We run a university robot soccer club and equip one side for each season. We need a kid-size soccer humanoid robot that our students can program, repair and take to matches.

1. Human layout: two legs, two arms and a head. The class limit is 900 mm standing; we want at least 750 mm, so that it sees over other players.
2. Mass: 6.4 kg, because heavier robots break when they fall.
3. It walks, turns and kicks on artificial grass indoors. Each leg must shorten by 150 mm for a moment, and each foot turn 35 degrees either way.
4. It survives a 140 N landing on the toe of one foot, and 35 N on a hand in a fall. In a backward fall, onto turf that gives 5 mm, the battery must stay in.
5. It carries our USB webcam (94 x 29 x 24 mm, 60 g, with a moulded angled plug 23.3 mm across). The camera must look 60 degrees down and 75 degrees to each side.
6. It carries our mini PC (108 x 111 x 36 mm, 480 g, 9 to 19 V).
7. It plays for 0.4 hours at a mean draw of 95 W, from 11.1 V packs, which our chargers suit. A pack is changed at the pitch side without tools.
8. A stop control cuts power to the joints and leaves the computer running.
9. Four robots a year. Students repair them with hand tools, and a broken piece must be easy to make again singly.
10. A middle-priced product: we pay for good joints, but not for tooling.

The maker is a general prototype shop with machining, sheet metal, welding, several kinds of 3D printing and electronics assembly. It has outside suppliers for castings, mouldings, extrusions, gears, springs and surface treatment.

# The design

**What a step asks of a leg**

I plan with 7.4 kg, or 72 N: head 0.24, torso 2.4, arms 2 x 0.47 and legs 2 x 1.90 kg. That is already over the goal. The cases that size the legs are:

- Toe landing: the front studs lie 91 mm ahead of the ankle, so 140 N x 0.091 m = 12.7 N m of pitch.
- The same landing with the shank 20 degrees off vertical: 140 x 0.18 x sin 20° = 8.6 N m.
- Standing on one leg at 15 degrees: 65 N above the ankle x 0.18 x sin 15° = 3.0 N m.
- Hip roll on one leg: 72 N x 0.060 m = 4.3 N m.

**Choosing the leg and its drives**

| Choice | Taken | Rejected, at the brief's limits |
|---|---|---|
| Leg | Two parallelograms, 180 mm links | Serial leg: its ankle pitch servo must hold 12.7 N m and stalls at 8.0 |
| Drive of each parallelogram | Two 8.0 N m servos in step | One servo: 8.6 N m on landing exceeds its stall |
| Hip yaw support | Crossed roller ring | Servo horn alone: 14 N m bends an 8 mm shaft at 280 MPa |
| Roll fork sheet | 4 mm | 2.5 mm: reaches its 193 MPa yield once the foot lands 15 mm ahead of the hip |

The parallelograms keep the sole parallel to the torso floor fore and aft. Toe pitch becomes push and pull in the links, not servo torque. The price is that neither hip nor ankle has a pitch axis.

**Keeping the parallelogram open**

The rear pivots lie 58 mm behind the front ones and 30 mm toward the knee. The distance between the link lines is 58 cos θ + 30 sin θ: 52 mm at both ends of travel (-10 and 65 degrees). Without the 30 mm it would shrink to 25 mm in a crouch. With both rear links sharing evenly, a toe landing therefore puts about 12.7 / 0.052 / 2 = 122 N on a rear pivot, and with the foot 100 mm ahead of the hip and the shank upright (26.7 - 7) / 0.065 / 2 = 152 N. Its 6 x 12 x 4 ball bearing carries 290 N static.

The front links are screwed to a servo horn or an idler at each end. If one link took the whole 14 N m of that landing, the weakest section through its bolt circle (about 170 mm³) would see 82 MPa.

**Joint by joint**

A servo gives about a fifth of its stall torque continuously.

| Axis | Needs, N m | Continuous / stall, N m |
|---|---|---|
| Thigh, shank (two servos) | 3.0 on one leg, 8.6 landing, 14 with the foot 100 mm ahead | 3.2 / 16 |
| Hip roll | 4.3 on one leg | 1.6 / 8.0 |
| Shoulder | 0.7, arm held out (0.47 kg at 0.15 m) | 1.1 / 5.5 |

Hip yaw uses the 5.5 N m size and the neck a 2.3 N m one. That makes 18 axes and 22 servos: 12 large, 8 medium and 2 small.

**Bearings that spare the servos**

Each hip and ankle block rolls in a bent fork on two 30 x 37 x 4 bearings, 57.5 mm apart. The landing loads the front one with 140 x 124.5 / 57.5 = 303 N, against 950 N static. The roll servo's horn only turns the fork.

The rear bearing pulls on the fork with 163 N, 25.7 mm behind the screw row. There the back is 31 mm wide less two 2.7 mm holes, and 4 mm thick: 4190 N mm / 68 mm³ = 62 MPa. In 2.5 mm sheet it would be 157 MPa, and at the hip that margin is gone once the foot lands 15 mm ahead: 140 x (106 - 24) / 57.5 = 200 N, which brings such a fork to yield. The 4 mm fork yields at 193 x 68 / 25.7 = 510 N. Its rear cheek takes the extra thickness on the inside, so the roll servo needs no more room; the longer end of the back goes forward.

With the foot under the hip, a corner stud lies 102 mm off the yaw axis, so 14 N m tilts the roller ring. With the foot 100 mm ahead it is 196 mm and 27 N m. The ring is rated 50 N m static. A turned disc centres the yaw servo's horn on the ring. The servo floats on its screws until the bearing has placed it.

The sole's side rims, 12 mm high, make it more than ten times stiffer than flat sheet where it leaves the fork.

**A torso that opens in layers**

Three bent trays, 162 mm wide and 131 mm deep, stack 50, 63 and 63 mm apart under a flat deck. A closed welded box would also carry the load, but every repair would pass through one opening.

- Bottom: yaw drives, with the battery low between them.
- Middle: the computer on 15 mm spacers.
- Top: controller and power boards.

Four M4 tie rods draw the upper tiers together over metal columns. The printed rails and trusses only slide over these, so creep in the plastic cannot loosen the stack.

The pack is 4.5 Ah. The brief asks for 95 W x 0.4 h = 38 Wh, and the pack holds 50 Wh. In a backward fall it brings about 1.5 J; stopped in 5 mm, that is 300 N, and I size for 310 N. Its door is therefore metal, with two floor tabs and two thumb screws.

**Arms that give way**

A straight arm puts 35 N x 0.31 m = 11 N m on the shoulder roll servo, which stalls at 5.5. It is turned back, and the arm should fold instead of breaking. Held out sideways and pushed fore or aft, it can't: the elbow just holds, and 35 N x 0.34 m = 12 N m bends the shoulder pitch servo's 8 mm shaft at 240 MPa. That horn needs a bearing of its own, which the model doesn't have yet. One offset fork serves both shoulder and elbow.

**Materials and processes for four robots a year**

At this volume no mould or die pays. Every piece comes from a program or a simple jig.

| Pieces | Material | Process and what it asks |
|---|---|---|
| Trays, forks, soles | 5052-H32; 2.5 mm, upper trays 2 mm, roll forks 4 mm | Laser-cut and bent; 2.5 mm inside radius, roll forks 6 mm |
| Links, knee and block plates, deck, door, handle | 5052-H32, 2.5 mm | Laser-cut flat; pivot holes reamed in a jig |
| Arm plates | 5052-H32, 2 mm | Laser-cut flat |
| Bearing frames, yaw housings, tail bars, shoulder mounts, elbow blocks | 6061-T6 | Milled; seats bored from one side |
| Yaw seats | 5052-H32, 4 mm | Milled and tapped |
| Hubs, journals, discs, pivot spacers, columns, pillars | 6061-T6 | Turned |
| Pivot sleeves | Stainless 303 | Turned |
| Braces, covers, rails, trusses, battery bay, neck pedestal, head shells, hands | ABS | Printed; a flat face to start on |
| Studs | Acetal | Turned |

Servos, bearings, battery, switches and fasteners are bought.

**Leads that cross moving joints**

Each leg, the arms and the head have their own supply and data channel. A hub board gives every leg and arm servo its own lead and resettable fuse. Leads that run along a thigh or shank are tied to the block covers and rear braces, with slack at each pivot. The camera's plug passes a 28 mm bush in the deck.

All servos at stall would take 12 x 4.8 + 8 x 3.7 + 2 x 1.3 = 90 A. A 35 A fuse guards the servo rail. The computer is fed from ahead of it, through a separate fuse. The stop switch opens only the servo rail, so the computer keeps running.

**Building and repairing it**

The bottom tray is fitted first, then the tiers, the deck with its shoulder and neck drives, and the handle under the rear tie rods' nuts. The hip blocks are built in their forks. Knee and ankle blocks are built aside and joined by links and braces. Arms, head and leads follow, then the battery. A leg servo comes out once its links or plates are unscrewed, a yaw servo only with the leg unscrewed and the upper torso lifted off, and there are about 570 screws in the robot.

**Check against the brief**

| Need | Verdict |
|---|---|
| 750 to 900 mm tall | Met: 873.5 mm |
| 6.4 kg | Missed: about 7.4 kg; 22 servos and 2.5 mm leg plates cost more than the windows save, and 0.1 kg of it is the thicker roll forks and the handle. Does the club accept that? |
| Leg shortens 150 mm | Met for moments: 2 x 180 x (1 - cos 65°) = 208 mm; on both legs 30 N x 0.18 m x sin 65° = 4.9 N m, above continuous torque |
| Foot turns 35° | Met only with the legs spread: the joint turns 45° each way, but side by side one foot touches the other at about 32° inward, or at 16° if both turn in. The controller first rolls both legs out by 5°: 450 x sin 5° x cos 35° = 32 mm per foot, where 24 mm is needed. It also keeps both from turning out past 25° at once, as the hip blocks touch at 27°: 86 x sin 27° + 23 x cos 27° = 60 mm, half the hip spacing. Side by side the heels touch at 25° already (68 x sin 25° + 35 x cos 25° = 60 mm), so it must roll the legs out for this too |
| Walking and kicking on grass | Steps and kicks: to be tested. Steady walking: missed, as heat lets each hip roll servo hold 4.3 N m for only (1.6 / 4.3)² = 14 % of the time, and a walk asks for half. May the robot walk for just a quarter of the play, or does the club want new, heavier hips with roll drives of 4.3 x √0.5 = 3.0 N m continuous? A second servo has no room: the thigh's front brace swings through it |
| 140 N on a toe | To be tested: with the foot under the hip, the roll forks see 62 MPa of 193. The controller sets no foot down more than 100 mm ahead of the hip, where the hip's fork takes 140 x (191 - 24) / 57.5 = 407 N and yields at 510. There the hip's front roll bearing takes 140 x (191 + 33.5) / 57.5 = 547 N of 950, and the thigh's two servos, with the shank upright, 140 x 0.1 = 14 N m of 16. Two landings exceed stall: with thigh or shank past 39° (140 x 0.18 x sin 39° = 16 N m), and on an outer stud with the leg rolled out by 5° (140 x 0.085 = 12 N m on the hip's 8). The controller still needs limits against both |
| 35 N on a hand | To be tested: relies on the servos turning back; for an arm out sideways the shoulder must first get its bearing |
| Battery stays in | To be tested in a fall: door about 95 MPa against 193 |
| Webcam; 60° down, 75° aside | Met: 70° and 90° |
| Mini PC | Size met: 51 mm with its spacers, in 61 mm. Supply: 11.1 to 12.6 V suits it, but whether the dip at servo stall stays above 9 V has to be worked out |
| 0.4 h at 95 W, 11.1 V | Met by calculation: 76 % of the pack |
| Pack change without tools | Met: thumb screws, pull tab, plug over the door |
| Stop control | Met: separate switch on the deck |
| Hand-tool repair, single remakes | Remakes met: no moulds. Repair to be tested: most joints are screwed, but bearings are pressed in, and the rear roll hubs are set in theirs with retaining compound |
| Middle price | Not shown: servos, bearings and shop work have to be priced |

These weak spots stay open until the club says whether it can play with them. The robot cannot get up by itself, because it has no pitch axis at hip or ankle. One-leg stands overload the hip roll servo and must be short. The neck pan drive hangs on its horn alone. Without power the robot sags, as the servos have no brakes. They have no seals or hard stops either, and the feet have no sensors.

The sag I do not accept without a hold: folding legs can crush a finger. A flat handle therefore lies on the deck, with its bar 28 mm behind it, and a student takes the weight there before pressing stop. The head's tail dips to 783 mm at the lowest, 62 mm above the bar. Lifting bends each arm of the handle with 36 N x 46 mm = 1660 N mm, or 81 MPa, and the robot hangs leaning forward. Whoever has to press stop without this hold must keep clear of the legs. In a backward fall the bar lands before the back; what that does to handle and deck is to be tested.

Open points:

- Holding up release: the club's answers on walking, mass and weak spots, the shoulder bearing, the controller's limits, the computer's supply and the price. If the club wants steady walking, hips with room for stronger roll drives have to be worked out; the model doesn't have them.

design.py (build123d, millimetres) builds the pieces and their assembly, and ends with product, the parts list, where each made piece names the folder of its shop programs. Its other words: bodies: what moves as one, the first standing still; joins: how the copies of a body hold; joints: a tree, each at 0 in the pose drawn; loops: pins that close a linkage; cables: drawn only; order: each copy with the way it comes from, and how far; show: about six seconds of the product at work; yearly: how many are made in a year; spec: the ratings, loads, sizes and flows of such a product; drives: what moves each axis; tools: tool points with their payload; balances: it walks, flies, swims or balances; tolerances: datums, sizes and fits that matter, by piece. Part 1 of 4:

FILE: design.py
"""Kid-size soccer humanoid with parallelogram legs: 18 axes, 22 bus servos."""

import math
from collections import defaultdict, namedtuple

from build123d import *


# Stock and holes
SHEET, LIGHT_SHEET = 2.5, 2
BEND_R = 2.5
BEND_ZONE = SHEET + BEND_R
CLEAR = {2: 2.2, 2.2: 2.4, 2.5: 2.7, 2.9: 3.2, 3: 3.2, 4: 4.4}  # clearance hole by screw size
PRINT_CLEAR = 2.9  # ISO 273 medium for M2.5, where three or more holes of a print meet a servo's tabs
PILOT = {2.2: 1.7, 2.9: 2.3}  # for thread-forming screws in ABS
PILOT_DEPTH = 9
CENTRE_HOLE = 8  # over each horn
LEAD_IN, POCKET_LEAD_IN = 0.3, 0.8  # chamfers in metal and in printed pockets
CLINCH_HOLE = {3: 4.2, 4: 5.4}
CLINCH_BODY = {3: (6.3, 1.5), 4: (7.9, 2)}
CLINCH_SHANK = 0.9
WASHER_D, WASHER_T = 6, 0.5  # captive on the M2.5 screws that clamp ABS
SINK_D = 5.7  # countersink for M2.5
PITCH = {2: 0.4, 2.5: 0.45, 3: 0.5, 4: 0.7}
CORNER_R = 2  # inside corners of plates
BUSH_WALL, BUSH_RIM, BUSH_PLAY, BUSH_BARB, BUSH_NOSE, BUSH_SLIT = 0.9, 2, 0.1, 0.4, 2, 3  # split snap bushes guard the leads that move
CABLE_HOLE, PLUG_HOLE = 16, 30  # the larger, 28 in its bush, passes the camera's angled plug, 23.3 across, beside the other leads
PAD_W, PAD_H, PAD_T, PAD_GAP = 40, 12, 3, 2  # foam, squeezed by a third

# Bus servos, Dynamixel MX pattern. The output axis is z and the tail points along x;
# tab, crown and face are the half widths over the mounting tabs, the case and the horn. Stall torque and speed are those at the pack's 11.1 V.
Servo = namedtuple("Servo", "name width length nose tab crown face horn circle screw row sides end end_row grams ratio stall speed")
SMALL = Servo("Small", 35.6, 50.6, 12, 15, 17.75, 20.5, 22, 16, 2, 15, (7, 24), 35.8, 8.5, 72, 193, 2.3, 300)
MEDIUM = Servo("Medium", 40.2, 61.1, 13, 17.7, 20.5, 23.5, 28, 22, 2.5, 17.3, (4, 26), 45.3, 11, 126, 200, 5.5, 348)
LARGE = Servo("Large", 40.2, 65.1, 13, 20.2, 23, 26, 28, 22, 2.5, 17.3, (8, 30), 49.3, 11, 153, 225, 8.0, 246)
CASE_SCREW = 2.5
CASE_EDGE = 3.8  # from a case screw to the raised middle of the case
CASE_TAB, CASE_RECESS, CASE_TAPPED = 4, 5.5, 6  # the tabs hold steel nuts, drawn as tapped holes
HORN_T, HORN_GAP, HORN_HOLES = 4, 0.3, 8
HORN_CLEAR = 0.5  # between a horn or crown and the plate beside it
SHAFT_D, SHAFT_L = 8, 8
IDLER_CAP_D, IDLER_CAP_T, IDLER_HEAD_DEPTH = 10.5, 1, 1.9
CASE_BEVEL, CASE_SEAM, CASE_LID = 0.5, 0.4, 11  # the case is a middle shell between two lids
BUS_SOCKET, SYNC_SOCKET, SOCKET_DEPTH = (10, 5), (9, 4), 4  # three-pin bus socket, 2.5 mm pitch, and the large servo's socket for its twin
SOCKET_INSET, PLUG_PROUD, PLUG_GRIP = 7, 2, 0.02  # SOCKET_INSET: from the end screws and from the rear tabs
FORK_SHIM = 0.3  # on horn and idler, picked from 0.1 to 0.5 to fill the fork as it is bent

# Legs
LEG_X = 60
LINK_L = 180
KNEE_H = 90  # between the knee's front pivots
REAR_Y, REAR_Z = 58, 30  # rear pivot from front pivot: back, and toward the knee
LINK_END_R = 14
FRONT_LINK_W, FRONT_LINK_BOW, FRONT_LINK_NECK = 24, 8, 11
REAR_LINK_WAIST = 19
REAR_LINK_HOLES = (62, 77, 92, 107, 122)  # from the knee
FRONT_BRACE_H, FRONT_BRACE_D, FRONT_BRACE_Y, FRONT_BRACE_SCREWS = 54, 9, 13, 20
REAR_BRACE_H, REAR_BRACE_D, REAR_BRACE_AT, REAR_BRACE_SCREWS = 44, 8, 77, 15
BRACE_RIM, BRACE_BAR, BRACE_LIP_W, BRACE_LIP_H = 5.5, 5, 3.5, 1.5
PRESS, SLIP = 0.01, 0.03  # on the diameter
BEARING_BORE, BEARING_D, BEARING_W, BEARING_LAND = 6, 12, 4, 1
SPACER_D, SPACER_T, SPACER_BOSS_D, SPACER_L = 27, 2.8, 15, 5.2  # the disc is screwed to the rear link and holds its bearing
SLEEVE_BORE, SLEEVE_COLLAR_D, SLEEVE_PILOT, SLEEVE_SHORT = 3.1, 7.8, 1.2, 0.1  # it ends short of the ring's face, so the screw clamps the ring
SLEEVE_COLLAR = LARGE.face - SPACER_T - LARGE.tab - SHEET
PIVOT_L, PIVOT_FLANGE_D, PIVOT_FLANGE_T = 10, 7.5, 0.7
KNEE_FRONT, KNEE_LUG_R = 14, 13
KNEE_RING_AT, KNEE_SLOT_AT, KNEE_SLOT = 5, 28, (22, 6)

# Hip and ankle blocks: the front servo swings the front links, in step with its twin in the knee; the rear servo rolls the block in its fork
ROLL_FORK_T, ROLL_FORK_BEND = 4, 6  # sheet and inside radius
ROLL_FORK_IN, ROLL_FORK_REAR = 28, 30.5  # from the fork's middle to the inside of the front cheek, and to the outside of the rear one
ROLL_BORE, ROLL_D, ROLL_W, ROLL_LAND = 30, 37, 4, 1
ROLL_WEB, ROLL_CUP, ROLL_CUP_D, ROLL_CENTRE = 2.5, 2.7, LARGE.horn + 0.1, 15  # the hub is a cup over the horn
ROLL_SERVO_Y = ROLL_FORK_REAR + ROLL_WEB + LARGE.face
FRAME_GAP, FRAME_T, FRAME_LEG, FRAME_TAPPED = 1, 5, 9, 6.5  # FRAME_GAP: from a frame to the cheek beside it
FRAME_FLOAT = 0.7  # the front frame finds its place in slots, which take up the width of the bent fork
FRONT_FRAME_L, REAR_FRAME_T, REAR_FRAME_STEP = 32, LARGE.face + ROLL_WEB - FRAME_GAP - LARGE.tab, 23
FRAME_RELIEF = LARGE.crown - LARGE.tab + 0.6
JOURNAL_L, JOURNAL_FLANGE, JOURNAL_WEB, JOURNAL_HOLLOW = FRAME_GAP + FRAME_T, 0.9, 4, 27
BAR_T, BAR_H, BAR_SCREW, BAR_TAPPED = 6, 9, 2.7, 6.5  # BAR_SCREW: from the case screws to the side screws
BAR_TOP = CASE_EDGE - HORN_CLEAR
BAR_Y, RAIL_Z = ROLL_SERVO_Y + LARGE.tab + BAR_T / 2, -LARGE.end - BAR_SCREW
FRONT_FRAME_Y, REAR_FRAME_Y = FRAME_GAP + FRAME_T / 2 - ROLL_FORK_IN, ROLL_SERVO_Y - LARGE.tab - FRAME_T / 2
FRONT_FRAME_SCREWS, REAR_FRAME_SCREWS = (18, 28), (18, -RAIL_Z)  # from the roll axis
BLOCK_FRONT, BLOCK_BOSS_R, BLOCK_EAR_R, BLOCK_STRUT, BLOCK_RAIL = -29, 7.5, 4, 10, 8  # the rear post leaves the roll servo's plug in the open
COVER_T, COVER_BEVEL, COVER_REAR, COVER_HOLE, COVER_HOLES = 2, 3, 3.8, 12, (0, 26)
COVER_WINDOW, COVER_WINDOW_AT, COVER_SPINE = (11, 36), 58, 9  # the loom is tied to the spine
COVER_Z = BAR_TOP - BAR_H - LARGE.end
COVER_LIP_Y, COVER_LIP_T, COVER_LIP_H = -26, 5, 2 * (RAIL_Z - COVER_Z)

# Roll forks and feet
ROLL_FORK_H, ROLL_FORK_W, ROLL_FORK_WAIST = 37, 31, 24.5
SOLE_W, SOLE_TOE, SOLE_HEEL = 96, 118, 88
SOLE_TOE_W, SOLE_HEEL_W, SOLE_TOE_CLIP, SOLE_HEEL_CLIP, SOLE_CORNER_R = 56, 46, 24, 20, 8
SOLE_RIM_H, SOLE_RIM_R, SOLE_RIM_FRONT, SOLE_RIM_REAR = 12, 6, 76, 52
SOLE_OUT = LARGE.circle / 2 * math.sqrt(0.5)  # the sole sits half a hole pitch outward of the ankle
SOLE_STUDS = [(x, s * y) for x, y in ((-91, 38), (65, 38)) for s in (-1, 1)]  # at the corners
SOLE_SPARE_HOLES = [(x, s * y) for x, y in ((-91, 29), (-59, 22), (-59, 3), (-18, 16), (25, 16), (76, 22)) for s in (-1, 1)]
SOLE_RINGS, SOLE_RING_R = [(-40, -9), (-40, 9)], 4.5  # two small bolt circles ahead of the fork
STUD_H, STUD_D, STUD_TIP_D, STUD_SCREW = 6.5, 10, 5, 2.5
ANKLE_Z = STUD_H + SHEET + ROLL_FORK_H
HIP_Z = ANKLE_Z + 2 * LINK_L + KNEE_H

# Hip yaw
YAW_BORE, YAW_D, YAW_W, YAW_LAND = 30, 41, 5, 2  # crossed roller ring RAU3005, 3 kN and 50 N m static; a toe landing puts 14 N m on it, or 27 with the foot 100 mm ahead of the hip
YAW_FLANGE_D, YAW_FLANGE_T, YAW_DISC_T, YAW_CENTRE = 33, 2, 1.2, 15  # hub and disc clamp the inner ring
YAW_NIP = 0.2  # stays open between hub and disc, though ring and spigots scatter by 0.12 together
YAW_SPIGOT, YAW_SPIGOT_D = 1.2, YAW_BORE - 0.02  # the disc centres itself in the inner ring
YAW_CUP, YAW_CUP_D = 2.2, MEDIUM.horn + 0.04  # and its cup centres the horn, and so the servo
YAW_HUB_H = YAW_FLANGE_T + YAW_W - YAW_SPIGOT - YAW_NIP
YAW_FLOAT_HOLE = 3.2  # for the servo's M2.5 screws: it floats 0.35 each way until they are tightened
YAW_HOUSING_W, YAW_HOUSING_R, YAW_LIP, YAW_HEAD_D, YAW_HEAD_DEPTH = 46, 3, 1, 6.2, 1.9  # housing and floor clamp the outer ring
YAW_PROUD, YAW_POCKET_BAND = 0.12, 0.02  # the outer ring stands proud of its housing by more than its width and the pocket's depth scatter
YAW_POCKET = YAW_W - YAW_PROUD
YAW_HOUSING_SCREWS = [(u, v) for u in (-19, 19) for v in (-17.5, 17.5)]
YAW_SEAT_T, YAW_SEAT_TAIL = 4, MEDIUM.length - MEDIUM.nose + 2
YAW_WAY_D = YAW_D - 2 * YAW_LAND
FLOOR_Z = HIP_Z + ROLL_FORK_H + YAW_FLANGE_T + YAW_W
YAW_Z = FLOOR_Z + YAW_DISC_T + MEDIUM.face
YAW_SHIM = round(YAW_Z - MEDIUM.tab - FLOOR_Z - SHEET - YAW_SEAT_T, 1)  # picked from 0.1 to 1, so that the horn just meets the disc
YAW_FLOOR_SCREWS = [(u, s * v) for u, v in ((MEDIUM.sides[1], MEDIUM.row), (MEDIUM.end, MEDIUM.end_row)) for s in (-1, 1)]
YAW_CAP_SCREWS, YAW_CAP_SEAT = YAW_FLOOR_SCREWS[:2], 4.6
YAW_CAP_FLUTES, YAW_CAP_FLUTE_W = (-5, 11, 19, 35), 4

# Torso
TORSO_W, TORSO_FRONT, TORSO_REAR = 162, -36, 95
HIP_TIER, TIER = 50, 63
COMPUTER_TRAY_Z = FLOOR_Z + HIP_TIER
BOARD_TRAY_Z = COMPUTER_TRAY_Z + TIER
DECK_Z = BOARD_TRAY_Z + TIER
YAW_CAP_H = COMPUTER_TRAY_Z - YAW_Z - MEDIUM.tab - 0.6
HIP_WALL_H, HIP_ROWS, HIP_PITCH, HIP_HOLE = 42, (15, 24.5, 34), 20, 9.5
CHEST_H, CHEST_LIP_H, CHEST_PITCH, CHEST_HOLES = 57, 20, 15, (5, 10)
LIP_HOLES, LIP_HOLE_D, LIP_HOLE_Z = 10, 8, 13  # in the upper trays' rear lips
ROD_X, ROD_Y, ROD_L, FRAME_Y = 74.5, 49.5, 143, 26.5  # four tie rods draw the upper tiers together
RODS = [(x, FRAME_Y + y) for x in (-ROD_X, ROD_X) for y in (-ROD_Y, ROD_Y)]
PILLARS, PILLAR_H, PILLAR_TAPPED = [(x, y) for x in (-63, 63) for y in (-27, 84)], HIP_TIER - SHEET, 8  # they carry the upper tiers
COLUMN_D, COLUMN_H, COLUMN_HOLE, POST = 7, TIER - LIGHT_SHEET, 7.3, 10  # the columns take the rods' pull; rails and trusses only slide over them
RAIL_H, RAIL_T, RAIL_PITCH, RAIL_BAR = 20.5, 4, 22.5, 2.5
RAIL_NOTCH_W, RAIL_NOTCH_H = 8, 3.5
TRUSS_H, TRUSS_T, TRUSS_RIM, TRUSS_BAR = COLUMN_H - RAIL_H, 4, 6, 6
FLOOR_WINDOW, WINDOW_R = (-22, 72), 5  # from and to, in y
HIP_WINDOW, COMPUTER_WINDOW, BOARD_WINDOW = 19, 36, (11, 47)  # in x
BOARD_TONGUES = (-10, 50)  # in y: the ends of the two tongues that carry the boards' inner posts
COMPUTER_CABLE_WAY, BOARD_CABLE_WAY = (49, 73, -13, 67), (56, 77, -17, 48)  # the upper one passes an angled plug either way round
DECK_WINDOWS = [(16, 35, -22, 34), (41, 66, -27, -14), (57, 74, 51, 69)]
LEG_CABLE_X, LEG_CABLE_Y, RISER_X, RISER_Y = 50, 76, 66.5, 61
PC_W, PC_D, PC_H, PC_Y, PC_LIFT = 108, 111, 36, 23.5, 15
PC_SCREWS = [(x, y) for x in (-42, 42) for y in (-43.5, 43.5)]
PC_TAPPED, PC_PORT_DEPTH, PC_LID = 9, 4, 6
PC_PORTS = {"power": (-36, 6, 6), "camera": (-20, 13, 6), "controller": (-2, 13, 6), "network": (17, 15, 12)}  # y, width, height
ANGLED_PROUD, ANGLED_RIM, ANGLED_RISE = 15, 1.5, 14  # plugs whose leads leave upward
BATTERY_W, BATTERY_L, BATTERY_H, BATTERY_Y = 48, 106, 33, TORSO_FRONT + SHEET + PAD_GAP
TAB_W, TAB_L, TAB_T = 20, 17, 0.6  # the end of a tape round the pack, to draw it out by
BAY_PLAY, BAY_SWELL, BAY_WALL, BAY_LIP = PAD_GAP, 3.5, 2, 13  # foam takes up the room beside and over the pack
STRIP_T, STRIP_Y, SIDE_PAD_Y = 5, 22, 52
BAY_INNER, BAY_FRONT, BAY_REAR = BATTERY_W / 2 + BAY_PLAY, TORSO_FRONT + BEND_ZONE, BATTERY_Y + BATTERY_L + PAD_GAP
BAY_POST, BAY_FOOT_H, BAY_EAVE = 8, 11, BAY_WALL + BATTERY_H + BAY_SWELL
BAY_SCREW_X, BAY_W = BAY_INNER + BAY_POST / 2, 2 * (BAY_INNER + BAY_POST)
BAY_SCREWS = [(x, y) for x in (-BAY_SCREW_X, BAY_SCREW_X) for y in (-26, 42)]
BAY_WINDOW, BAY_WINDOW_AT = 26, (-8, 19)
DOOR_LOW, DOOR_TOP, PAD_Z = 5, 28, 11  # the aluminium door stops the pack in a backward fall, 310 N on turf
DOOR_TAB_X, DOOR_TAB_W, DOOR_TAB_PLAY, DOOR_LIFT = 19, 12, 0.15, 3  # its two tabs stand in slots in the floor
DOOR_NOTCH, DOOR_NOTCH_W = (17.5, 25.5), 13  # for the pack's lead
GUARD_T, GUARD_LIP_T, GUARD_LIP_H = 1, 0.8, 1.5  # lines the notch
DOOR_SCREWS = [(s * BAY_SCREW_X, 22) for s in (-1, 1)]
THUMB_L, THUMB_HEAD, THUMB_K, THUMB_H, THUMB_COLLAR = 8, 12, 2.5, 7.5, 6
XT60_W, XT60_D, XT60_WALL, XT60_PITCH, XT60_MOUTH, XT60_GRIP = 15.8, 8.3, 1.1, 7.2, 7, 14  # XT60 pair
XT60_PROUD, XT60_TOP, XT60_EARS, XT60_EAR_T = 5, 6, 25, 4.5
XT60_X, XT60_Y = 14, 83.5  # the pack plugs in over its door
INSERT_D, INSERT_L = 4, 5.7
BOARD_W, BOARD_L, BOARD_T, BOARD_X, BOARD_Y, BOARD_LIFT = 56, 84, 1.6, 29, 20, 10
BOARD_SCREWS = [(x, y) for x in (-24, 24) for y in (-38, 38)]
POWER_PLUGS = {"battery": (-8, 35), "left leg": (22, 22), "right leg": (22, 4.5), "arms": (22, -13), "head": (20.5, -26.5),
               "computer": (12, -37), "controller": (-12, -37), "main switch": (-21.5, -22), "stop switch": (-11, -26)}
MAIN_FUSE, MAIN_FUSE_H = (-4, 25), 36  # a MAXI blade in its holder
CONTROLLER_PLUGS = {"left leg": (22, 24), "right leg": (22, 10), "arms": (22, -4), "head": (22, -18), "power": (10, -37), "usb": (-8, 36.5)}
HUB_W, HUB_L, HUB_STRIP, HUB_PITCH, HUB_BOSS, HUB_PLUG_H = 28, 45, 9.5, 6.1, 2.5, 8  # a board that gives each servo of a limb its own fused outlet
HUB_SCREWS = [(HUB_STRIP, y) for y in (-18, 18)]
HUB_OUTLETS = [(-7.5, k * HUB_PITCH) for k in range(-3, 4)]
HUB_WIRE_D = 3  # solder holes for the feed wires
HUB_PADS = {"plus": (HUB_STRIP, 2), "minus": (HUB_STRIP, 9), "data": (6, -1.5 * HUB_PITCH)}
DECK_FRONT, DECK_REAR = -33, 86
HANDLE_FRONT, HANDLE_REAR, HANDLE_BAR, HANDLE_IN, HANDLE_R = 48, 130, 16, 57, 6  # HANDLE_IN: half the room between its arms
SWITCH_X, SWITCH_Y, SWITCH_CUT, SWITCH_RIM, SWITCH_DEPTH = 42, 63, (19.2, 13), (21, 15, 2), 12.5
SWITCH_CORNER_R, SWITCH_TAB_L = 1.2, 7.5
NECK_CABLE_Y, ARM_HUB_Y = 47, 72

# Arms
SHOULDER_X, SHOULDER_Y, SHOULDER_Z = 59, -4, 745
MOUNT_WALL, MOUNT_PLAY, MOUNT_FROM, MOUNT_TO = 2.5, 0.04, -4.5, 49.5
MOUNT_FLOOR = SHOULDER_Z - MEDIUM.width / 2 - DECK_Z - SHEET
MOUNT_H = SHOULDER_Z - MEDIUM.horn / 2 - HORN_CLEAR - DECK_Z - SHEET
MOUNT_SCREWS = [(u, v) for u in (0, 45) for v in (-12, 12)]
MOUNT_WINDOW = (4, 41, -15, 15, 5.5)
OFFSET_FORK_H, OFFSET_FORK_OUT, OFFSET_FORK_KNEE = 32, 23, 13
ARM_L, ARM_W = 123, 28  # from the roll axis to the elbow fork
ARM_HOLE_D, ARM_HOLE_FIRST, ARM_HOLE_PITCH, ARM_HOLE_PAIR, ARM_HOLE_ROWS = 7.5, 55, 13, 6, 5
ELBOW_BLOCK_T, ELBOW_TAPPED = 6, 7
ELBOW_CABLE_D = 12  # through fork and block: it passes a bus plug
FOREARM_L, FOREARM_OUT, FOREARM_W, FOREARM_CUFF = 156, 17.5, 58, 34
FOREARM_WAIST, FOREARM_WAIST_AT = 32, 95
FOREARM_HOLES = [(9, 35, 10), (9, 53, 0), (9, 74, 0), (9, 95, 0), (9, 116, 0), (7, 132, 0), (4.2, 23, 22), (4.2, 24, 0), (4.2, 50, 15),
                 (4.2, 64, 10), (4.2, 84, 8), (4.2, 105, 8), (4.2, 126, 11)]  # diameter, along, across (both sides)
HAND_D, HAND_BORE, HAND_SCREW_R, HAND_CUT = 54, 29, 21, 9
HAND_WALL, HAND_RIB, HAND_GROOVE, HAND_GROOVE_AT = 1.7, 5.8, 1.6, 4

# Head, about the tilt axis
NECK_Y, PAN_Z, NECK_FORK_H = -4, 752, 33
TILT_LEAN = 30  # the tilt servo leans back behind the camera
PEDESTAL_W, PEDESTAL_FROM, PEDESTAL_TO, PEDESTAL_FLANGE = 23, -6, 32, 7.5
PEDESTAL_H = PAN_Z - SMALL.tab - DECK_Z - SHEET
PEDESTAL_SCREWS = [(u, v) for u in (1, 25) for v in (-7, 7)]
HOOD_T, HOOD_PLAY, HOOD_CROWN_AT, HOOD_CROWN_R, HOOD_ROOF_FROM = 2.4, 0.1, (15, -75), 143, 0
HOOD_BROW, HOOD_TIP, HOOD_NAPE, HOOD_HEEL, HOOD_JAW = -33, (104, 34), (62, 28), (32, -10), 1.7
HOOD_SCREWS = [(SMALL.sides[0], -SMALL.row), (SMALL.sides[1], -SMALL.row), (SMALL.sides[1], SMALL.row)]
WEBCAM_W, WEBCAM_D, WEBCAM_H, WEBCAM_LENS_D = 94, 24, 29, 12
VISOR_FRONT, VISOR_REAR, VISOR_LOW, VISOR_TOP = -38, -11, 19.5, 55.5
VISOR_WALL, VISOR_PLAY, VISOR_BEVEL, VISOR_WINDOW = 2.4, 0.3, (3.5, 9), 30
WEBCAM_Y = VISOR_FRONT + VISOR_WALL
WEBCAM_Z = VISOR_TOP - VISOR_WALL - VISOR_PLAY - WEBCAM_H
CHIN_FRONT, CHIN_BACK, CHIN_TOP, CHIN_LUG = -41, -36, 24, -19
CHIN_SCREWS = ((-31, 11), (-24, 11))

# Pose and ranges, in degrees from the upright stance with hanging arms. No joint has a hard stop: the controller limits the travel,
# and rolls a leg fully inward only while the other rolls outward. It rolls both legs out by 5 degrees before a foot turns in,
# never turns both feet out past 25 at once, and sets no foot down more than 100 mm ahead of the hip.
SIDES = {"left": 1, "right": -1}
POSE = {"left": {"hip roll": 0, "thigh": 0, "shank": 0, "ankle roll": 0, "shoulder pitch": 14, "shoulder roll": 2, "elbow": 28},
        "right": {"hip roll": 2, "thigh": 6, "shank": 14, "ankle roll": -2, "shoulder pitch": -55, "shoulder roll": 2, "elbow": 62}}
RANGE = {"neck pan": (-90, 90), "head tilt": (-30, 70), "shoulder pitch": (-150, 150), "shoulder roll": (0, 100), "elbow": (0, 130),
         "hip yaw": (-45, 45), "hip roll": (-15, 35), "thigh": (-10, 65), "shank": (-10, 65), "ankle roll": (-30, 30)}

UP = (Align.CENTER, Align.CENTER, Align.MIN)
DOWN = (Align.CENTER, Align.CENTER, Align.MAX)
CUT = Mode.SUBTRACT


# ---------------------------------------------------------------- shared sketches

def polar(r, angle, centre=(0, 0)):
    return (centre[0] + r * math.cos(math.radians(angle)), centre[1] + r * math.sin(math.radians(angle)))


def tangent(point, centre, r, side):
    """Where a line from the point touches the circle."""
    dx, dy = point[0] - centre[0], point[1] - centre[1]
    return polar(r, math.degrees(math.atan2(dy, dx) + side * math.acos(r / math.hypot(dx, dy))), centre)


def horn_holes(servo):
    return [polar(servo.circle / 2, k * 360 / HORN_HOLES) for k in range(HORN_HOLES)]


def horn_screws(servo):
    return horn_holes(servo)[1::2]


def case_holes(servo):
    return [(u, s * v) for u, v in (*((u, servo.row) for u in servo.sides), (servo.end, servo.end_row)) for s in (-1, 1)]


def span(x0, x1, y0, y1, radius=0):
    """A rectangle between its edges."""
    with BuildSketch() as sketch:
        with Locations(((x0 + x1) / 2, (y0 + y1) / 2)):
            Rectangle(abs(x1 - x0), abs(y1 - y0))
        if radius:
            fillet(sketch.vertices(), radius)
    return sketch.sketch


def discs(d, points):
    with BuildSketch() as sketch:
        with Locations(*points):
            Circle(d / 2)
    return sketch.sketch


def horn_pattern(servo, centre, bore=CENTRE_HOLE):
    """The centre hole and the bolt circle that meet a servo horn or idler."""
    with BuildSketch() as sketch:
        with Locations(centre):
            Circle(bore / 2)
            with PolarLocations(servo.circle / 2, HORN_HOLES):
                Circle(CLEAR[servo.screw] / 2)
    return sketch.sketch


def crown_room(servo, start, radius=0):
    """What a bracket on the tabs leaves free for the horn and the raised middle of the case."""
    half = max(servo.row - CASE_EDGE, servo.horn / 2) + HORN_CLEAR
    return span(start, servo.end - CASE_EDGE + HORN_CLEAR, -half, half, radius)


def cross_windows(w, h, bar):
    """The four triangles that an X brace leaves open in a field of w by h."""
    with BuildSketch() as sketch:
        Rectangle(w, h)
        for side in (-1, 1):
            Rectangle(2 * math.hypot(w, h), bar, rotation=side * math.degrees(math.atan2(h, w)), mode=CUT)
        fillet(sketch.vertices(), 0.8)
    return sketch.sketch


def channel(y0, y1, h0, h1, sheet=SHEET, bend=BEND_R):
    """Section of a sheet bent up at y0 and y1 (outside faces), to the heights h0 and h1."""
    top = max(h0, h1)
    with BuildSketch() as sketch:
        add(span(y0, y1, 0, 2 * top, sheet + bend))
        add(span(y0 + sheet, y1 - sheet, sheet, 2 * top, bend), mode=CUT)
        add(span(y0, (y0 + y1) / 2, h0, 2 * top), mode=CUT)
        add(span((y0 + y1) / 2, y1, h1, 2 * top), mode=CUT)
    return sketch.sketch


def both_sides(x0, x1, y0, y1, radius=WINDOW_R):
    """A window and its mirror image."""
    with BuildSketch() as sketch:
        for side in (-1, 1):
            add(span(side * x0, side * x1, y0, y1, radius))
    return sketch.sketch


def rims(piece, d):
    """The circular edges of one diameter, from the lowest up."""
    return piece.edges().filter_by(GeomType.CIRCLE).filter_by(lambda edge: math.isclose(2 * edge.radius, d)).sort_by(Axis.Z)


def horn_washer(servo, outside, bore, thickness):
    with BuildPart() as washer:
        with BuildSketch():
            Circle(outside / 2)
            Circle(bore / 2, mode=CUT)
            add(discs(CLEAR[servo.screw], horn_screws(servo)), mode=CUT)
        extrude(amount=thickness)
    return washer.part


# ---------------------------------------------------------------- legs

def make_front_link():
    half, middle = LINK_L / 2, FRONT_LINK_W / 2
    neck = math.sqrt(LINK_END_R ** 2 - FRONT_LINK_NECK ** 2)
    with BuildPart() as link:
        with BuildSketch() as outline:
            with BuildLine():
                ThreePointArc((neck, FRONT_LINK_NECK), (half, FRONT_LINK_BOW + middle), (LINK_L - neck, FRONT_LINK_NECK))
                ThreePointArc((LINK_L - neck, FRONT_LINK_NECK), (LINK_L + LINK_END_R, 0), (LINK_L - neck, -FRONT_LINK_NECK))
                ThreePointArc((LINK_L - neck, -FRONT_LINK_NECK), (half, FRONT_LINK_BOW - middle), (neck, -FRONT_LINK_NECK))
                ThreePointArc((neck, -FRONT_LINK_NECK), (-LINK_END_R, 0), (neck, FRONT_LINK_NECK))
            make_face()
            fillet(outline.vertices(), LINK_END_R)
            for x in (0, LINK_L):
                add(horn_pattern(LARGE, (x, 0)), mode=CUT)
            add(discs(CLEAR[2.9], [(half + k * FRONT_BRACE_SCREWS, FRONT_BRACE_Y) for k in (-1, 0, 1)]), mode=CUT)
        extrude(amount=SHEET)
    return link.part


def make_rear_link():
    with BuildPart() as link:
        with BuildSketch():
            with BuildLine():
                ThreePointArc((0, LINK_END_R), (LINK_L / 2, REAR_LINK_WAIST / 2), (LINK_L, LINK_END_R))
                ThreePointArc((LINK_L, LINK_END_R), (LINK_L + LINK_END_R, 0), (LINK_L, -LINK_END_R))
                ThreePointArc((LINK_L, -LINK_END_R), (LINK_L / 2, -REAR_LINK_WAIST / 2), (0, -LINK_END_R))
                ThreePointArc((0, -LINK_END_R), (-LINK_END_R, 0), (0, LINK_END_R))
            make_face()
            for x in (0, LINK_L):
                add(horn_pattern(LARGE, (x, 0), SPACER_BOSS_D), mode=CUT)
            add(discs(CLEAR[2.9], [(x, 0) for x in REAR_LINK_HOLES]), mode=CUT)
        extrude(amount=SHEET)
        chamfer(rims(link, SPACER_BOSS_D), LEAD_IN)
    return link.part


def brace(height, depth, screws):
    """An X brace between a left and a right link: x along the links, y across the leg, z toward the front."""
    with BuildPart() as piece:
        with BuildSketch(Plane.XY.offset(-depth / 2)):
            Rectangle(height, 2 * LARGE.face)
            add(cross_windows(height - 2 * BRACE_RIM, 2 * (LARGE.face - BRACE_RIM), BRACE_BAR), mode=CUT)
        extrude(amount=depth)
        with Locations(*[(s * (height - BRACE_LIP_W) / 2, 0, depth / 2) for s in (-1, 1)]):
            Box(BRACE_LIP_W, 2 * LARGE.face, BRACE_LIP_H, align=UP)
        for side in (-1, 1):
            with BuildSketch(Plane.XZ.offset(side * LARGE.face)):
                add(discs(PILOT[2.9], [(-screws, 0), (screws, 0)]))
            extrude(amount=-side * PILOT_DEPTH, mode=CUT)
    return piece.part


def make_front_brace():
    return brace(FRONT_BRACE_H, FRONT_BRACE_D, FRONT_BRACE_SCREWS)


def make_rear_brace():
    return brace(REAR_BRACE_H, REAR_BRACE_D, REAR_BRACE_SCREWS)


KNEE_SCREWS = [(u, s * (KNEE_H / 2 - LARGE.row)) for u in LARGE.sides for s in (-1, 1)]
KNEE_PIVOTS = [(REAR_Y, s * (KNEE_H / 2 - REAR_Z)) for s in (-1, 1)]


def make_knee_plate():
    half = KNEE_H / 2 - LARGE.horn / 2 - HORN_CLEAR
    with BuildPart() as plate:
        with BuildSketch():
            add(span(-KNEE_FRONT, REAR_Y, -half, half, 2 * CORNER_R))
            with Locations(*KNEE_PIVOTS):
                Circle(KNEE_LUG_R)
            add(span(REAR_Y - KNEE_LUG_R, REAR_Y + KNEE_LUG_R, KNEE_PIVOTS[0][1], KNEE_PIVOTS[1][1]))
            add(discs(CLEAR[CASE_SCREW], KNEE_SCREWS), mode=CUT)
            add(discs(CLINCH_HOLE[3], KNEE_PIVOTS), mode=CUT)
            add(horn_pattern(LARGE, (KNEE_RING_AT, 0)), mode=CUT)
            with Locations((KNEE_SLOT_AT, 0)):
                SlotOverall(*KNEE_SLOT, rotation=90, mode=CUT)
        extrude(amount=SHEET)
    return plate.part


BLOCK_PIVOT = (REAR_Y, -REAR_Z)
BLOCK_CASE_SCREWS = [(v, -u) for u, v in case_holes(LARGE)]
BLOCK_FRONT_SCREWS = [(FRONT_FRAME_Y, -u) for u in FRONT_FRAME_SCREWS]
BLOCK_REAR_SCREWS = [(REAR_FRAME_Y, -u) for u in REAR_FRAME_SCREWS]
BLOCK_BAR_SCREW, BLOCK_COVER_SCREW = (BAR_Y, RAIL_Z), (COVER_LIP_Y, RAIL_Z)


def make_block_plate():
    """Side of a hip or ankle block: x rearward from the front pivot, y away from the knee. A frame round the pitch servo, a rail, a post and a strut."""
    ear = (LARGE.row, -LARGE.sides[0])
    with BuildPart() as plate:
        with BuildSketch():
            add(span(BLOCK_FRONT, ear[0] + BLOCK_EAR_R, RAIL_Z - BLOCK_RAIL / 2, ear[1] + BLOCK_STRUT / 2, CORNER_R))
            with Locations((BAR_Y / 2, RAIL_Z)):
                SlotCenterToCenter(BAR_Y, BLOCK_RAIL)
            SlotCenterPoint(((ear[0] + REAR_Y) / 2, (ear[1] - REAR_Z) / 2), ear, BLOCK_STRUT)
            add(span(REAR_Y - BLOCK_BOSS_R, REAR_Y + BLOCK_BOSS_R, RAIL_Z, -REAR_Z))
            add(discs(2 * BLOCK_BOSS_R, [BLOCK_PIVOT]))
            with Locations(Rot(0, 0, -90)):
                add(crown_room(LARGE, -LARGE.nose, CORNER_R), mode=CUT)
            offset(amount=CORNER_R)  # out and back in, to round the inside corners
            offset(amount=-CORNER_R)
            add(discs(CLINCH_HOLE[3], [BLOCK_PIVOT]), mode=CUT)
            add(discs(CLEAR[CASE_SCREW], BLOCK_CASE_SCREWS + BLOCK_REAR_SCREWS), mode=CUT)
            add(discs(CLEAR[3], [BLOCK_BAR_SCREW]), mode=CUT)
            add(discs(CLEAR[2.2], [BLOCK_COVER_SCREW]), mode=CUT)
            with Locations(*BLOCK_FRONT_SCREWS):
                SlotCenterToCenter(2 * FRAME_FLOAT, CLEAR[CASE_SCREW], mode=CUT)
        extrude(amount=SHEET)
    return plate.part


def frame_outline(length):
    """A ring round the roll axis on a plate as wide as the block is inside; x toward the knee."""
    with BuildSketch() as sketch:
        Circle(LARGE.tab)
        add(span(0, length, -LARGE.tab, LARGE.tab))
        Circle(ROLL_D / 2 - ROLL_LAND, mode=CUT)
    return sketch.sketch


def make_front_frame():
    """Holds the front roll bearing, which goes in from the side of the pitch servo."""
    with BuildPart() as frame:
        with BuildSketch():
            add(frame_outline(FRONT_FRAME_L))
            add(span(LARGE.tab + 1, 2 * FRONT_FRAME_L, FRAME_LEG - LARGE.tab, LARGE.tab - FRAME_LEG, 4), mode=CUT)
        extrude(amount=FRAME_T)
        with Locations((0, 0, FRAME_T)):
            Cylinder((ROLL_D - PRESS) / 2, ROLL_W, align=DOWN, mode=CUT)
        chamfer(rims(frame, ROLL_D - PRESS)[-1], LEAD_IN)
        for side in (-1, 1):
            with BuildSketch(Plane.XZ.offset(side * LARGE.tab)):
                add(discs(CASE_SCREW, [(u, FRAME_T / 2) for u in FRONT_FRAME_SCREWS]))  # tapped M2.5
            extrude(amount=-side * FRAME_TAPPED, mode=CUT)
    return frame.part


def make_rear_frame():
    """Lies on the tabs of the roll servo and holds the bearing round its horn."""
    with BuildPart() as frame:
        with BuildSketch():
            add(frame_outline(-COVER_Z))
            add(crown_room(LARGE, LARGE.tab + 1, 3), mode=CUT)
            add(discs(CLEAR[CASE_SCREW], case_holes(LARGE)[2:]), mode=CUT)
        extrude(amount=REAR_FRAME_T)
        with BuildSketch():
            add(crown_room(LARGE, 0, 3))
        extrude(amount=FRAME_RELIEF, mode=CUT)
        with BuildSketch(Plane.XY.offset(FRAME_T)):
            add(span(REAR_FRAME_STEP, -COVER_Z, -LARGE.tab, LARGE.tab))
        extrude(amount=FRAME_T, mode=CUT)
        with Locations((0, 0, REAR_FRAME_T)):
            Cylinder((ROLL_D - PRESS) / 2, ROLL_W, align=DOWN, mode=CUT)
        chamfer(rims(frame, ROLL_D - PRESS)[-1], LEAD_IN)
        for side in (-1, 1):
            with BuildSketch(Plane.XZ.offset(side * LARGE.tab)):
                add(discs(CASE_SCREW, [(u, FRAME_T / 2) for u in REAR_FRAME_SCREWS]))  # tapped M2.5
            extrude(amount=-side * FRAME_TAPPED, mode=CUT)
    return frame.part


def make_roll_journal():
    """Screwed to the fork's front cheek at z = 0; its flange takes the fork's pull."""
    with BuildPart() as journal:
        Cylinder((ROLL_BORE + PRESS) / 2, JOURNAL_L, align=UP)
        chamfer(rims(journal, ROLL_BORE + PRESS)[0], LEAD_IN)
        with Locations((0, 0, JOURNAL_L)):
            Cylinder(ROLL_BORE / 2 + ROLL_LAND, JOURNAL_FLANGE, align=UP)
        with Locations((0, 0, JOURNAL_WEB)):
            Cylinder(JOURNAL_HOLLOW / 2, JOURNAL_L, align=UP, mode=CUT)
        with BuildSketch():
            Circle(ROLL_CENTRE / 2)
            add(discs(LARGE.screw, horn_screws(LARGE)))  # tapped M2.5
        extrude(amount=JOURNAL_WEB, mode=CUT)
    return journal.part


def make_roll_hub():
    """A cup between the fork's rear cheek, at z = 0, and the horn. It slides to its place in the bearing before the retaining compound sets."""
    with BuildPart() as hub:
        Cylinder((ROLL_BORE - SLIP) / 2, ROLL_WEB + ROLL_CUP, align=UP)
        chamfer(rims(hub, ROLL_BORE - SLIP)[0], LEAD_IN)
        with Locations((0, 0, ROLL_WEB)):
            Cylinder(ROLL_CUP_D / 2, ROLL_CUP, align=UP, mode=CUT)
        with BuildSketch():
            Circle(ROLL_CENTRE / 2)
            add(discs(CLEAR[LARGE.screw], horn_screws(LARGE)))
        extrude(amount=ROLL_WEB, mode=CUT)
    return hub.part


BAR_CASE_SCREWS = [(s * LARGE.end_row, 0) for s in (-1, 1)]


def make_tail_bar():
    """Lies on the end tabs of a roll servo, y toward its tail, and spaces the block plates."""
    with BuildPart() as bar:
        with BuildSketch():
            add(span(-LARGE.tab, LARGE.tab, -BAR_TOP, BAR_H - BAR_TOP))
            add(discs(CLEAR[CASE_SCREW], BAR_CASE_SCREWS), mode=CUT)
        extrude(amount=BAR_T)
        for side in (-1, 1):
            with BuildSketch(Plane.YZ.offset(side * LARGE.tab)):
                add(discs(3, [(BAR_SCREW, BAR_T / 2)]))  # tapped M3
            extrude(amount=-side * BAR_TAPPED, mode=CUT)
        with BuildSketch(Plane.XZ):
            add(discs(CASE_SCREW, [(0, BAR_T / 2)]))  # tapped M2.5 for the cover
        extrude(amount=BAR_H, both=True, mode=CUT)
    return bar.part


def make_block_cover():
    """Covers the tails of both servos, with z toward them. The holes pass the pitch servo's two leads."""
    with BuildPart() as cover:
        with BuildSketch():
            add(span(-LARGE.tab, LARGE.tab, COVER_LIP_Y - COVER_LIP_T / 2, BAR_Y + COVER_REAR))
            add(discs(COVER_HOLE, [(0, y) for y in COVER_HOLES]), mode=CUT)
            add(discs(CLEAR[CASE_SCREW], [(0, BAR_Y)]), mode=CUT)
            with Locations((0, COVER_WINDOW_AT)), GridLocations(COVER_SPINE + COVER_WINDOW[0], 0, 2, 1):
                RectangleRounded(*COVER_WINDOW, CORNER_R, mode=CUT)
        extrude(amount=-COVER_T)
        with BuildSketch(Plane.YZ), Locations((COVER_LIP_Y, COVER_LIP_H / 2)):
            Rectangle(COVER_LIP_T, COVER_LIP_H)
            Circle(PILOT[2.2] / 2, mode=CUT)
        extrude(amount=LARGE.tab, both=True)
        chamfer(cover.edges().filter_by(Axis.X).group_by(Axis.Z)[0].sort_by(Axis.Y)[0], COVER_BEVEL)  # clears the front brace
    return cover.part


def fork(servo, inside, cheek, axis, bore=CENTRE_HOLE, sheet=SHEET, bend=BEND_R, rear=None):
    """A bent fork across a servo: its back on z = 0, its cheeks at either end of y. 'rear' is the outside of the rear cheek, if it differs."""
    reach = inside + sheet
    top = axis[1] + servo.horn
    with BuildPart() as piece:
        with BuildSketch(Plane.YZ):
            add(channel(-reach, rear or reach, top, top, sheet, bend))
        extrude(amount=top, both=True)
        with BuildSketch(Plane.XZ):
            add(cheek)
            add(horn_pattern(servo, axis), mode=CUT)
        extrude(amount=2 * reach, both=True, mode=Mode.INTERSECT)
        with BuildSketch():
            add(horn_pattern(servo, (0, 0), bore))
        extrude(amount=sheet, mode=CUT)
    return piece.part


def make_roll_fork():
    half, r, axis = ROLL_FORK_W / 2, LARGE.horn / 2, (0, ROLL_FORK_H)
    root, neck = ROLL_FORK_T + ROLL_FORK_BEND + 1, polar(r, -12, axis)
    with BuildSketch() as cheek:
        with BuildLine():
            Polyline((-half, root), (-half, 0), (half, 0), (half, root))
            for s in (-1, 1):
                ThreePointArc((s * half, root), (s * ROLL_FORK_WAIST / 2, (root + neck[1]) / 2), (s * neck[0], neck[1]))
            ThreePointArc(neck, polar(r, 90, axis), (-neck[0], neck[1]))
        make_face()
    return fork(LARGE, ROLL_FORK_IN, cheek.sketch, axis, sheet=ROLL_FORK_T, bend=ROLL_FORK_BEND, rear=ROLL_FORK_REAR)


SOLE_SCREWS = [(x, k * 2 * SOLE_OUT) for x in (-SOLE_OUT, SOLE_OUT) for k in (-1, 0, 1)]


def make_sole():
    """x rearward from the ankle. Three rows of holes serve the left foot and the right."""
    flat = SOLE_W / 2 - BEND_ZONE
    side = [(-SOLE_TOE, SOLE_TOE_W / 2), (SOLE_TOE_CLIP - SOLE_TOE, flat), (SOLE_HEEL - SOLE_HEEL_CLIP, flat), (SOLE_HEEL, SOLE_HEEL_W / 2)]
    with BuildPart() as sole:
        with BuildSketch(Plane.YZ.offset(-SOLE_RIM_FRONT)):
            add(channel(-SOLE_W / 2, SOLE_W / 2, SOLE_RIM_H, SOLE_RIM_H))
        extrude(amount=SOLE_RIM_FRONT + SOLE_RIM_REAR)
        with BuildSketch(Plane.XZ):
            add(span(-SOLE_RIM_FRONT, SOLE_RIM_REAR, -SOLE_RIM_H, SOLE_RIM_H, SOLE_RIM_R))
        extrude(amount=SOLE_W, both=True, mode=Mode.INTERSECT)
        with BuildSketch() as outline:
            Polygon(*[(x, -y) for x, y in side], *side[::-1], align=None)
            fillet(outline.vertices(), SOLE_CORNER_R)
        extrude(amount=SHEET)
        with BuildSketch():
            add(discs(CLEAR[3], SOLE_SPARE_HOLES))
            with Locations(*SOLE_RINGS), PolarLocations(SOLE_RING_R, 4):
                Circle(CLEAR[2.5] / 2)
        extrude(amount=SHEET, mode=CUT)
        with Locations(*[Location((x, y, 0), (180, 0, 0)) for x, y in SOLE_SCREWS], *[(x, y, SHEET) for x, y in SOLE_STUDS]):
            CounterSinkHole(CLEAR[2.5] / 2, SINK_D / 2, SHEET, counter_sink_angle=90)
    return sole.part


def make_stud():
    with BuildPart() as stud:
        Cone(STUD_D / 2, STUD_TIP_D / 2, STUD_H, align=UP)
        Cylinder(STUD_SCREW / 2, STUD_H, align=UP, mode=CUT)  # tapped M2.5
    return stud.part


def make_pivot_spacer():
    """The bearing goes in from z = 0, against a lip; the boss is a pilot in the link."""
    with BuildPart() as spacer:
        Cylinder(SPACER_D / 2, SPACER_T, align=UP)
        Cylinder((SPACER_BOSS_D - SLIP) / 2, SPACER_L, align=UP)
        Cylinder((BEARING_D - PRESS) / 2, BEARING_W, align=UP, mode=CUT)
        chamfer(rims(spacer, BEARING_D - PRESS)[0], LEAD_IN)
        with BuildSketch():
            Circle(BEARING_D / 2 - BEARING_LAND)
            add(discs(LARGE.screw, horn_screws(LARGE)))  # tapped M2.5
        extrude(amount=SPACER_L, mode=CUT)
    return spacer.part


def make_pivot_sleeve():
    """A stub axle: its pilot sits in the plate's reamed hole, and its collar on the plate's face at z = 0."""
    with BuildPart() as sleeve:
        Cylinder((CLINCH_HOLE[3] - SLIP) / 2, SLEEVE_PILOT, align=DOWN)
        Cylinder(SLEEVE_COLLAR_D / 2, SLEEVE_COLLAR, align=UP)
        Cylinder((BEARING_BORE - PRESS) / 2, SLEEVE_COLLAR + BEARING_W - SLEEVE_SHORT, align=UP)
        chamfer(rims(sleeve, BEARING_BORE - PRESS)[-1], LEAD_IN)
        Cylinder(SLEEVE_BORE / 2, 3 * BEARING_W, mode=CUT)
    return sleeve.part


def make_yaw_hub():
    with BuildPart() as hub:
        Cylinder(YAW_FLANGE_D / 2, YAW_FLANGE_T, align=UP)
        Cylinder((YAW_BORE + PRESS) / 2, YAW_HUB_H, align=UP)
        chamfer(hub.edges().group_by(Axis.Z)[-1], LEAD_IN)
        with BuildSketch():
            Circle(YAW_CENTRE / 2)
            add(discs(CLEAR[MEDIUM.screw], horn_screws(MEDIUM)))
        extrude(amount=YAW_HUB_H, mode=CUT)
    return hub.part


def make_yaw_disc():
    """Lies on the inner ring at z = 0, with a spigot in the ring's bore and a cup round the horn."""
    with BuildPart() as disc:
        Cylinder(YAW_FLANGE_D / 2, YAW_DISC_T + YAW_CUP, align=UP)
        Cylinder(YAW_SPIGOT_D / 2, YAW_SPIGOT, align=DOWN)
        with Locations((0, 0, YAW_DISC_T)):
            Cylinder(YAW_CUP_D / 2, YAW_CUP, align=UP, mode=CUT)
        chamfer([rims(disc, YAW_SPIGOT_D)[0], rims(disc, YAW_CUP_D)[-1]], LEAD_IN)
        with BuildSketch(Plane.XY.offset(-YAW_SPIGOT)):
            Circle(YAW_CENTRE / 2)
            add(discs(CLEAR[MEDIUM.screw], horn_screws(MEDIUM)))
        extrude(amount=YAW_SPIGOT + YAW_DISC_T, mode=CUT)
    return disc.part


def make_yaw_housing():
    """Hangs under the floor, with its top at z = 0. Its lip presses the outer ring against the floor before its corners seat."""
    height = YAW_POCKET + YAW_LIP
    with BuildPart() as housing:
        with BuildSketch():
            RectangleRounded(YAW_HOUSING_W, YAW_HOUSING_W, YAW_HOUSING_R)
            Circle(YAW_WAY_D / 2, mode=CUT)
        extrude(amount=-height)
        Cylinder((YAW_D - PRESS) / 2, YAW_POCKET, align=DOWN, mode=CUT)
        chamfer(rims(housing, YAW_D - PRESS)[-1], LEAD_IN)
        with Locations(*[Location((u, v, -height), (180, 0, 0)) for u, v in YAW_HOUSING_SCREWS]):
            CounterBoreHole(CLEAR[3] / 2, YAW_HEAD_D / 2, YAW_HEAD_DEPTH, height)
    return housing.part


def yaw_seat_outline():
    half = TORSO_W / 2 - LEG_X
    with BuildSketch() as sketch:
        add(span(-YAW_HOUSING_W / 2, YAW_SEAT_TAIL, -half, half, YAW_HOUSING_R))
        add(crown_room(MEDIUM, 0, YAW_HOUSING_R), mode=CUT)
        Circle(YAW_FLANGE_D / 2 + 1, mode=CUT)
        add(discs(YAW_FLOAT_HOLE, YAW_FLOOR_SCREWS), mode=CUT)
    return sketch.sketch


def make_yaw_seat():
    """Backs the floor over the housing, and carries the yaw servo."""
    with BuildPart() as seat:
        with BuildSketch():
            add(yaw_seat_outline())
            add(discs(3, YAW_HOUSING_SCREWS), mode=CUT)  # tapped M3
        extrude(amount=YAW_SEAT_T)
    return seat.part


def make_yaw_shim():
    """Lies on the whole seat, so that every tab of the servo is backed."""
    with BuildPart() as shim:
        extrude(yaw_seat_outline(), amount=YAW_SHIM)
    return shim.part

def make_yaw_cap():
    """Guards the back of the yaw servo, and stays clear of the tray over it."""
    half = TORSO_W / 2 - LEG_X
    with BuildPart() as cap:
        with BuildSketch():
            add(span(-MEDIUM.nose, YAW_SEAT_TAIL, -half, half, CORNER_R))
            with Locations(*[(u, s * half) for u in YAW_CAP_FLUTES for s in (-1, 1)]):
                Rectangle(YAW_CAP_FLUTE_W, YAW_CAP_FLUTE_W, mode=CUT)
            add(crown_room(MEDIUM, -MEDIUM.nose), mode=CUT)
            add(discs(CLEAR[CASE_SCREW], YAW_CAP_SCREWS), mode=CUT)
        extrude(amount=YAW_CAP_H)
        with BuildSketch(Plane.XY.offset(YAW_CAP_SEAT)):
            add(span(-MEDIUM.nose, YAW_SEAT_TAIL - CORNER_R, YAW_CAP_FLUTE_W - half, half - YAW_CAP_FLUTE_W))
            with Locations((MEDIUM.sides[1], 0)):
                Rectangle(WASHER_D + 0.6, 2 * half)
        extrude(amount=YAW_CAP_H, mode=CUT)
    return cap.part


# ---------------------------------------------------------------- torso

def tray(sheet, front_h, rear_h, front_holes, floor_holes, rear_holes):
    """One tier: chest panel, floor and rear wall, bent from one sheet."""
    with BuildPart() as piece:
        with BuildSketch(Plane.YZ):
            add(channel(TORSO_FRONT, TORSO_REAR, front_h, rear_h, sheet))
        extrude(amount=TORSO_W / 2, both=True)
        extrude(Plane.XZ.offset(-TORSO_FRONT) * front_holes, amount=-sheet, dir=(0, -1, 0), mode=CUT)
        extrude(floor_holes, amount=sheet, dir=(0, 0, 1), mode=CUT)
        extrude(Plane.XZ.offset(-TORSO_REAR) * rear_holes, amount=sheet + BEND_R, dir=(0, -1, 0), mode=CUT)
    return piece.part


def chest_holes():
    small, large = CHEST_HOLES
    with BuildSketch() as sketch:
        for row in (1, 2, 3):
            for column in range(-5, 6):
                with Locations((column * CHEST_PITCH, row * CHEST_PITCH)):
                    Circle((large if abs(column) < 5 and (row + column) % 2 == 0 else small) / 2)
    return sketch.sketch


def lip_holes():
    with BuildSketch() as sketch:
        with Locations((0, LIP_HOLE_Z)), GridLocations(CHEST_PITCH, 0, LIP_HOLES, 1):
            Circle(LIP_HOLE_D / 2)
    return sketch.sketch


def at_hips(points):
    """Places (u, v) on a yaw servo, as they lie on the floor at both hips."""
    return [(s * LEG_X + v, u) for s in (-1, 1) for u, v in points]


def make_hip_tray():
    grid = [(k * HIP_PITCH / 2, z) for row, z in enumerate(HIP_ROWS) for k in range(-7, 8) if (k + row) % 2]
    with BuildSketch() as floor:
        add(discs(YAW_WAY_D, at_hips([(0, 0)])))
        add(discs(YAW_FLOAT_HOLE, at_hips(YAW_FLOOR_SCREWS)))
        add(discs(CLEAR[3], at_hips(YAW_HOUSING_SCREWS) + PILLARS))
        add(discs(CLEAR[2.9], BAY_SCREWS))
        add(discs(CABLE_HOLE, [(-LEG_CABLE_X, LEG_CABLE_Y), (LEG_CABLE_X, LEG_CABLE_Y)]))
        add(span(-HIP_WINDOW, HIP_WINDOW, FLOOR_WINDOW[0], BAY_REAR - BAY_POST, WINDOW_R))  # air for the pack, and a finger to push it out
        with Locations((0, BAY_REAR + SHEET / 2)), GridLocations(2 * DOOR_TAB_X, 0, 2, 1):
            Rectangle(DOOR_TAB_W + 4 * DOOR_TAB_PLAY, SHEET + 2 * DOOR_TAB_PLAY)
    with BuildSketch() as rear:
        add(discs(HIP_HOLE, [(x, z) for x, z in grid if abs(x) > BAY_W / 2 + HIP_HOLE]))
        add(span(-BAY_W / 2 - 4, BAY_W / 2 + 4, 0, HIP_WALL_H))  # the battery's way out
    return tray(SHEET, HIP_WALL_H, HIP_WALL_H, discs(HIP_HOLE, grid), floor.sketch, rear.sketch)


XT60_SCREWS = [(s * XT60_EARS / 2, 0) for s in (-1, 1)]


def make_computer_tray():
    with BuildSketch() as floor:
        add(span(-COMPUTER_WINDOW, COMPUTER_WINDOW, *FLOOR_WINDOW, WINDOW_R))
        add(both_sides(*COMPUTER_CABLE_WAY))
        add(discs(CLINCH_HOLE[4], RODS))
        add(discs(CLEAR[3], [(x, PC_Y + y) for x, y in PC_SCREWS] + PILLARS))
        with Locations((XT60_X, XT60_Y)):
            RectangleRounded(XT60_W + 0.6, XT60_D + 0.6, 0.5)
            add(discs(CLEAR[2.5], XT60_SCREWS))
    return tray(LIGHT_SHEET, CHEST_H, CHEST_LIP_H, chest_holes(), floor.sketch, lip_holes())


def make_board_tray():
    with BuildSketch() as floor:
        add(both_sides(*BOARD_WINDOW, *FLOOR_WINDOW))
        add(span(-BOARD_WINDOW[0], BOARD_WINDOW[0], *BOARD_TONGUES))
        add(both_sides(*BOARD_CABLE_WAY))
        add(discs(CABLE_HOLE, [(RISER_X, RISER_Y)]))
        add(discs(CLEAR[4], RODS))
        add(discs(CLINCH_HOLE[3], [(s * BOARD_X + x, BOARD_Y + y) for s in (-1, 1) for x, y in BOARD_SCREWS]))
    return tray(LIGHT_SHEET, CHEST_H, CHEST_LIP_H, chest_holes(), floor.sketch, lip_holes())


def make_hip_pillar():
    with BuildPart() as pillar:
        Cylinder(COLUMN_D / 2, PILLAR_H, align=UP)
        chamfer(pillar.edges().filter_by(GeomType.CIRCLE), LEAD_IN)
        with Locations((0, 0, 0), Location((0, 0, PILLAR_H), (180, 0, 0))):
            Cylinder(3 / 2, PILLAR_TAPPED, align=UP, mode=CUT)  # tapped M3
    return pillar.part


def make_side_rail():
    """x along the torso's side, y up, z inward: a lattice between two bosses on the columns."""
    inset = TORSO_W / 2 - ROD_X
    low, high, leg = RAIL_NOTCH_H + RAIL_BAR, RAIL_H - RAIL_BAR, RAIL_PITCH / 2 - RAIL_BAR
    with BuildPart() as rail:
        with BuildSketch() as lattice:
            add(span(-ROD_Y, ROD_Y, 0, RAIL_H))
            with GridLocations(RAIL_PITCH, 0, 3, 1):
                Polygon((-leg, low), (leg, low), (0, high), align=None, mode=CUT)
                Rectangle(RAIL_NOTCH_W, 2 * RAIL_NOTCH_H, mode=CUT)
            with GridLocations(RAIL_PITCH, 0, 4, 1):
                Polygon((leg, high), (-leg, high), (0, low), align=None, mode=CUT)
            fillet(lattice.vertices().filter_by_position(Axis.Y, low - 0.1, high + 0.1), 0.6)
        extrude(amount=RAIL_T)
        with Locations((-ROD_Y, RAIL_H / 2), (ROD_Y, RAIL_H / 2)):
            Box(POST, RAIL_H, inset + POST / 2, align=UP)
        with BuildSketch(Plane.XZ):
            add(discs(COLUMN_HOLE, [(-ROD_Y, inset), (ROD_Y, inset)]))
        extrude(amount=-RAIL_H, mode=CUT)
    return rail.part


def make_rear_truss():
    """Two X bays between the posts that slide over the rear columns."""
    bay = ROD_X - POST / 2 - TRUSS_RIM / 2
    with BuildPart() as truss:
        with BuildSketch():
            Rectangle(2 * ROD_X, TRUSS_H)
            with GridLocations(bay + TRUSS_RIM, 0, 2, 1):
                add(cross_windows(bay - 1, TRUSS_H - 2 * TRUSS_RIM, TRUSS_BAR), mode=CUT)
        extrude(amount=TRUSS_T)
        with GridLocations(2 * ROD_X, 0, 2, 1):
            Box(POST, TRUSS_H, TRUSS_T + POST, align=UP)
        with BuildSketch(Plane.XZ):
            with Locations(*[(s * ROD_X, TRUSS_T + POST / 2) for s in (-1, 1)]):  # octagons, which print without support
                RegularPolygon(COLUMN_HOLE / 2, 8, major_radius=False, rotation=22.5)
        extrude(amount=TRUSS_H, both=True, mode=CUT)
    return truss.part


def make_front_column():
    """Stands on a tie rod, from tray to tray. The rear column is the same."""
    with BuildPart() as column:
        Cylinder(COLUMN_D / 2, COLUMN_H, align=UP)
        chamfer(column.edges().filter_by(GeomType.CIRCLE), LEAD_IN)
        Cylinder(CLEAR[4] / 2, COLUMN_H, align=UP, mode=CUT)
    return column.part
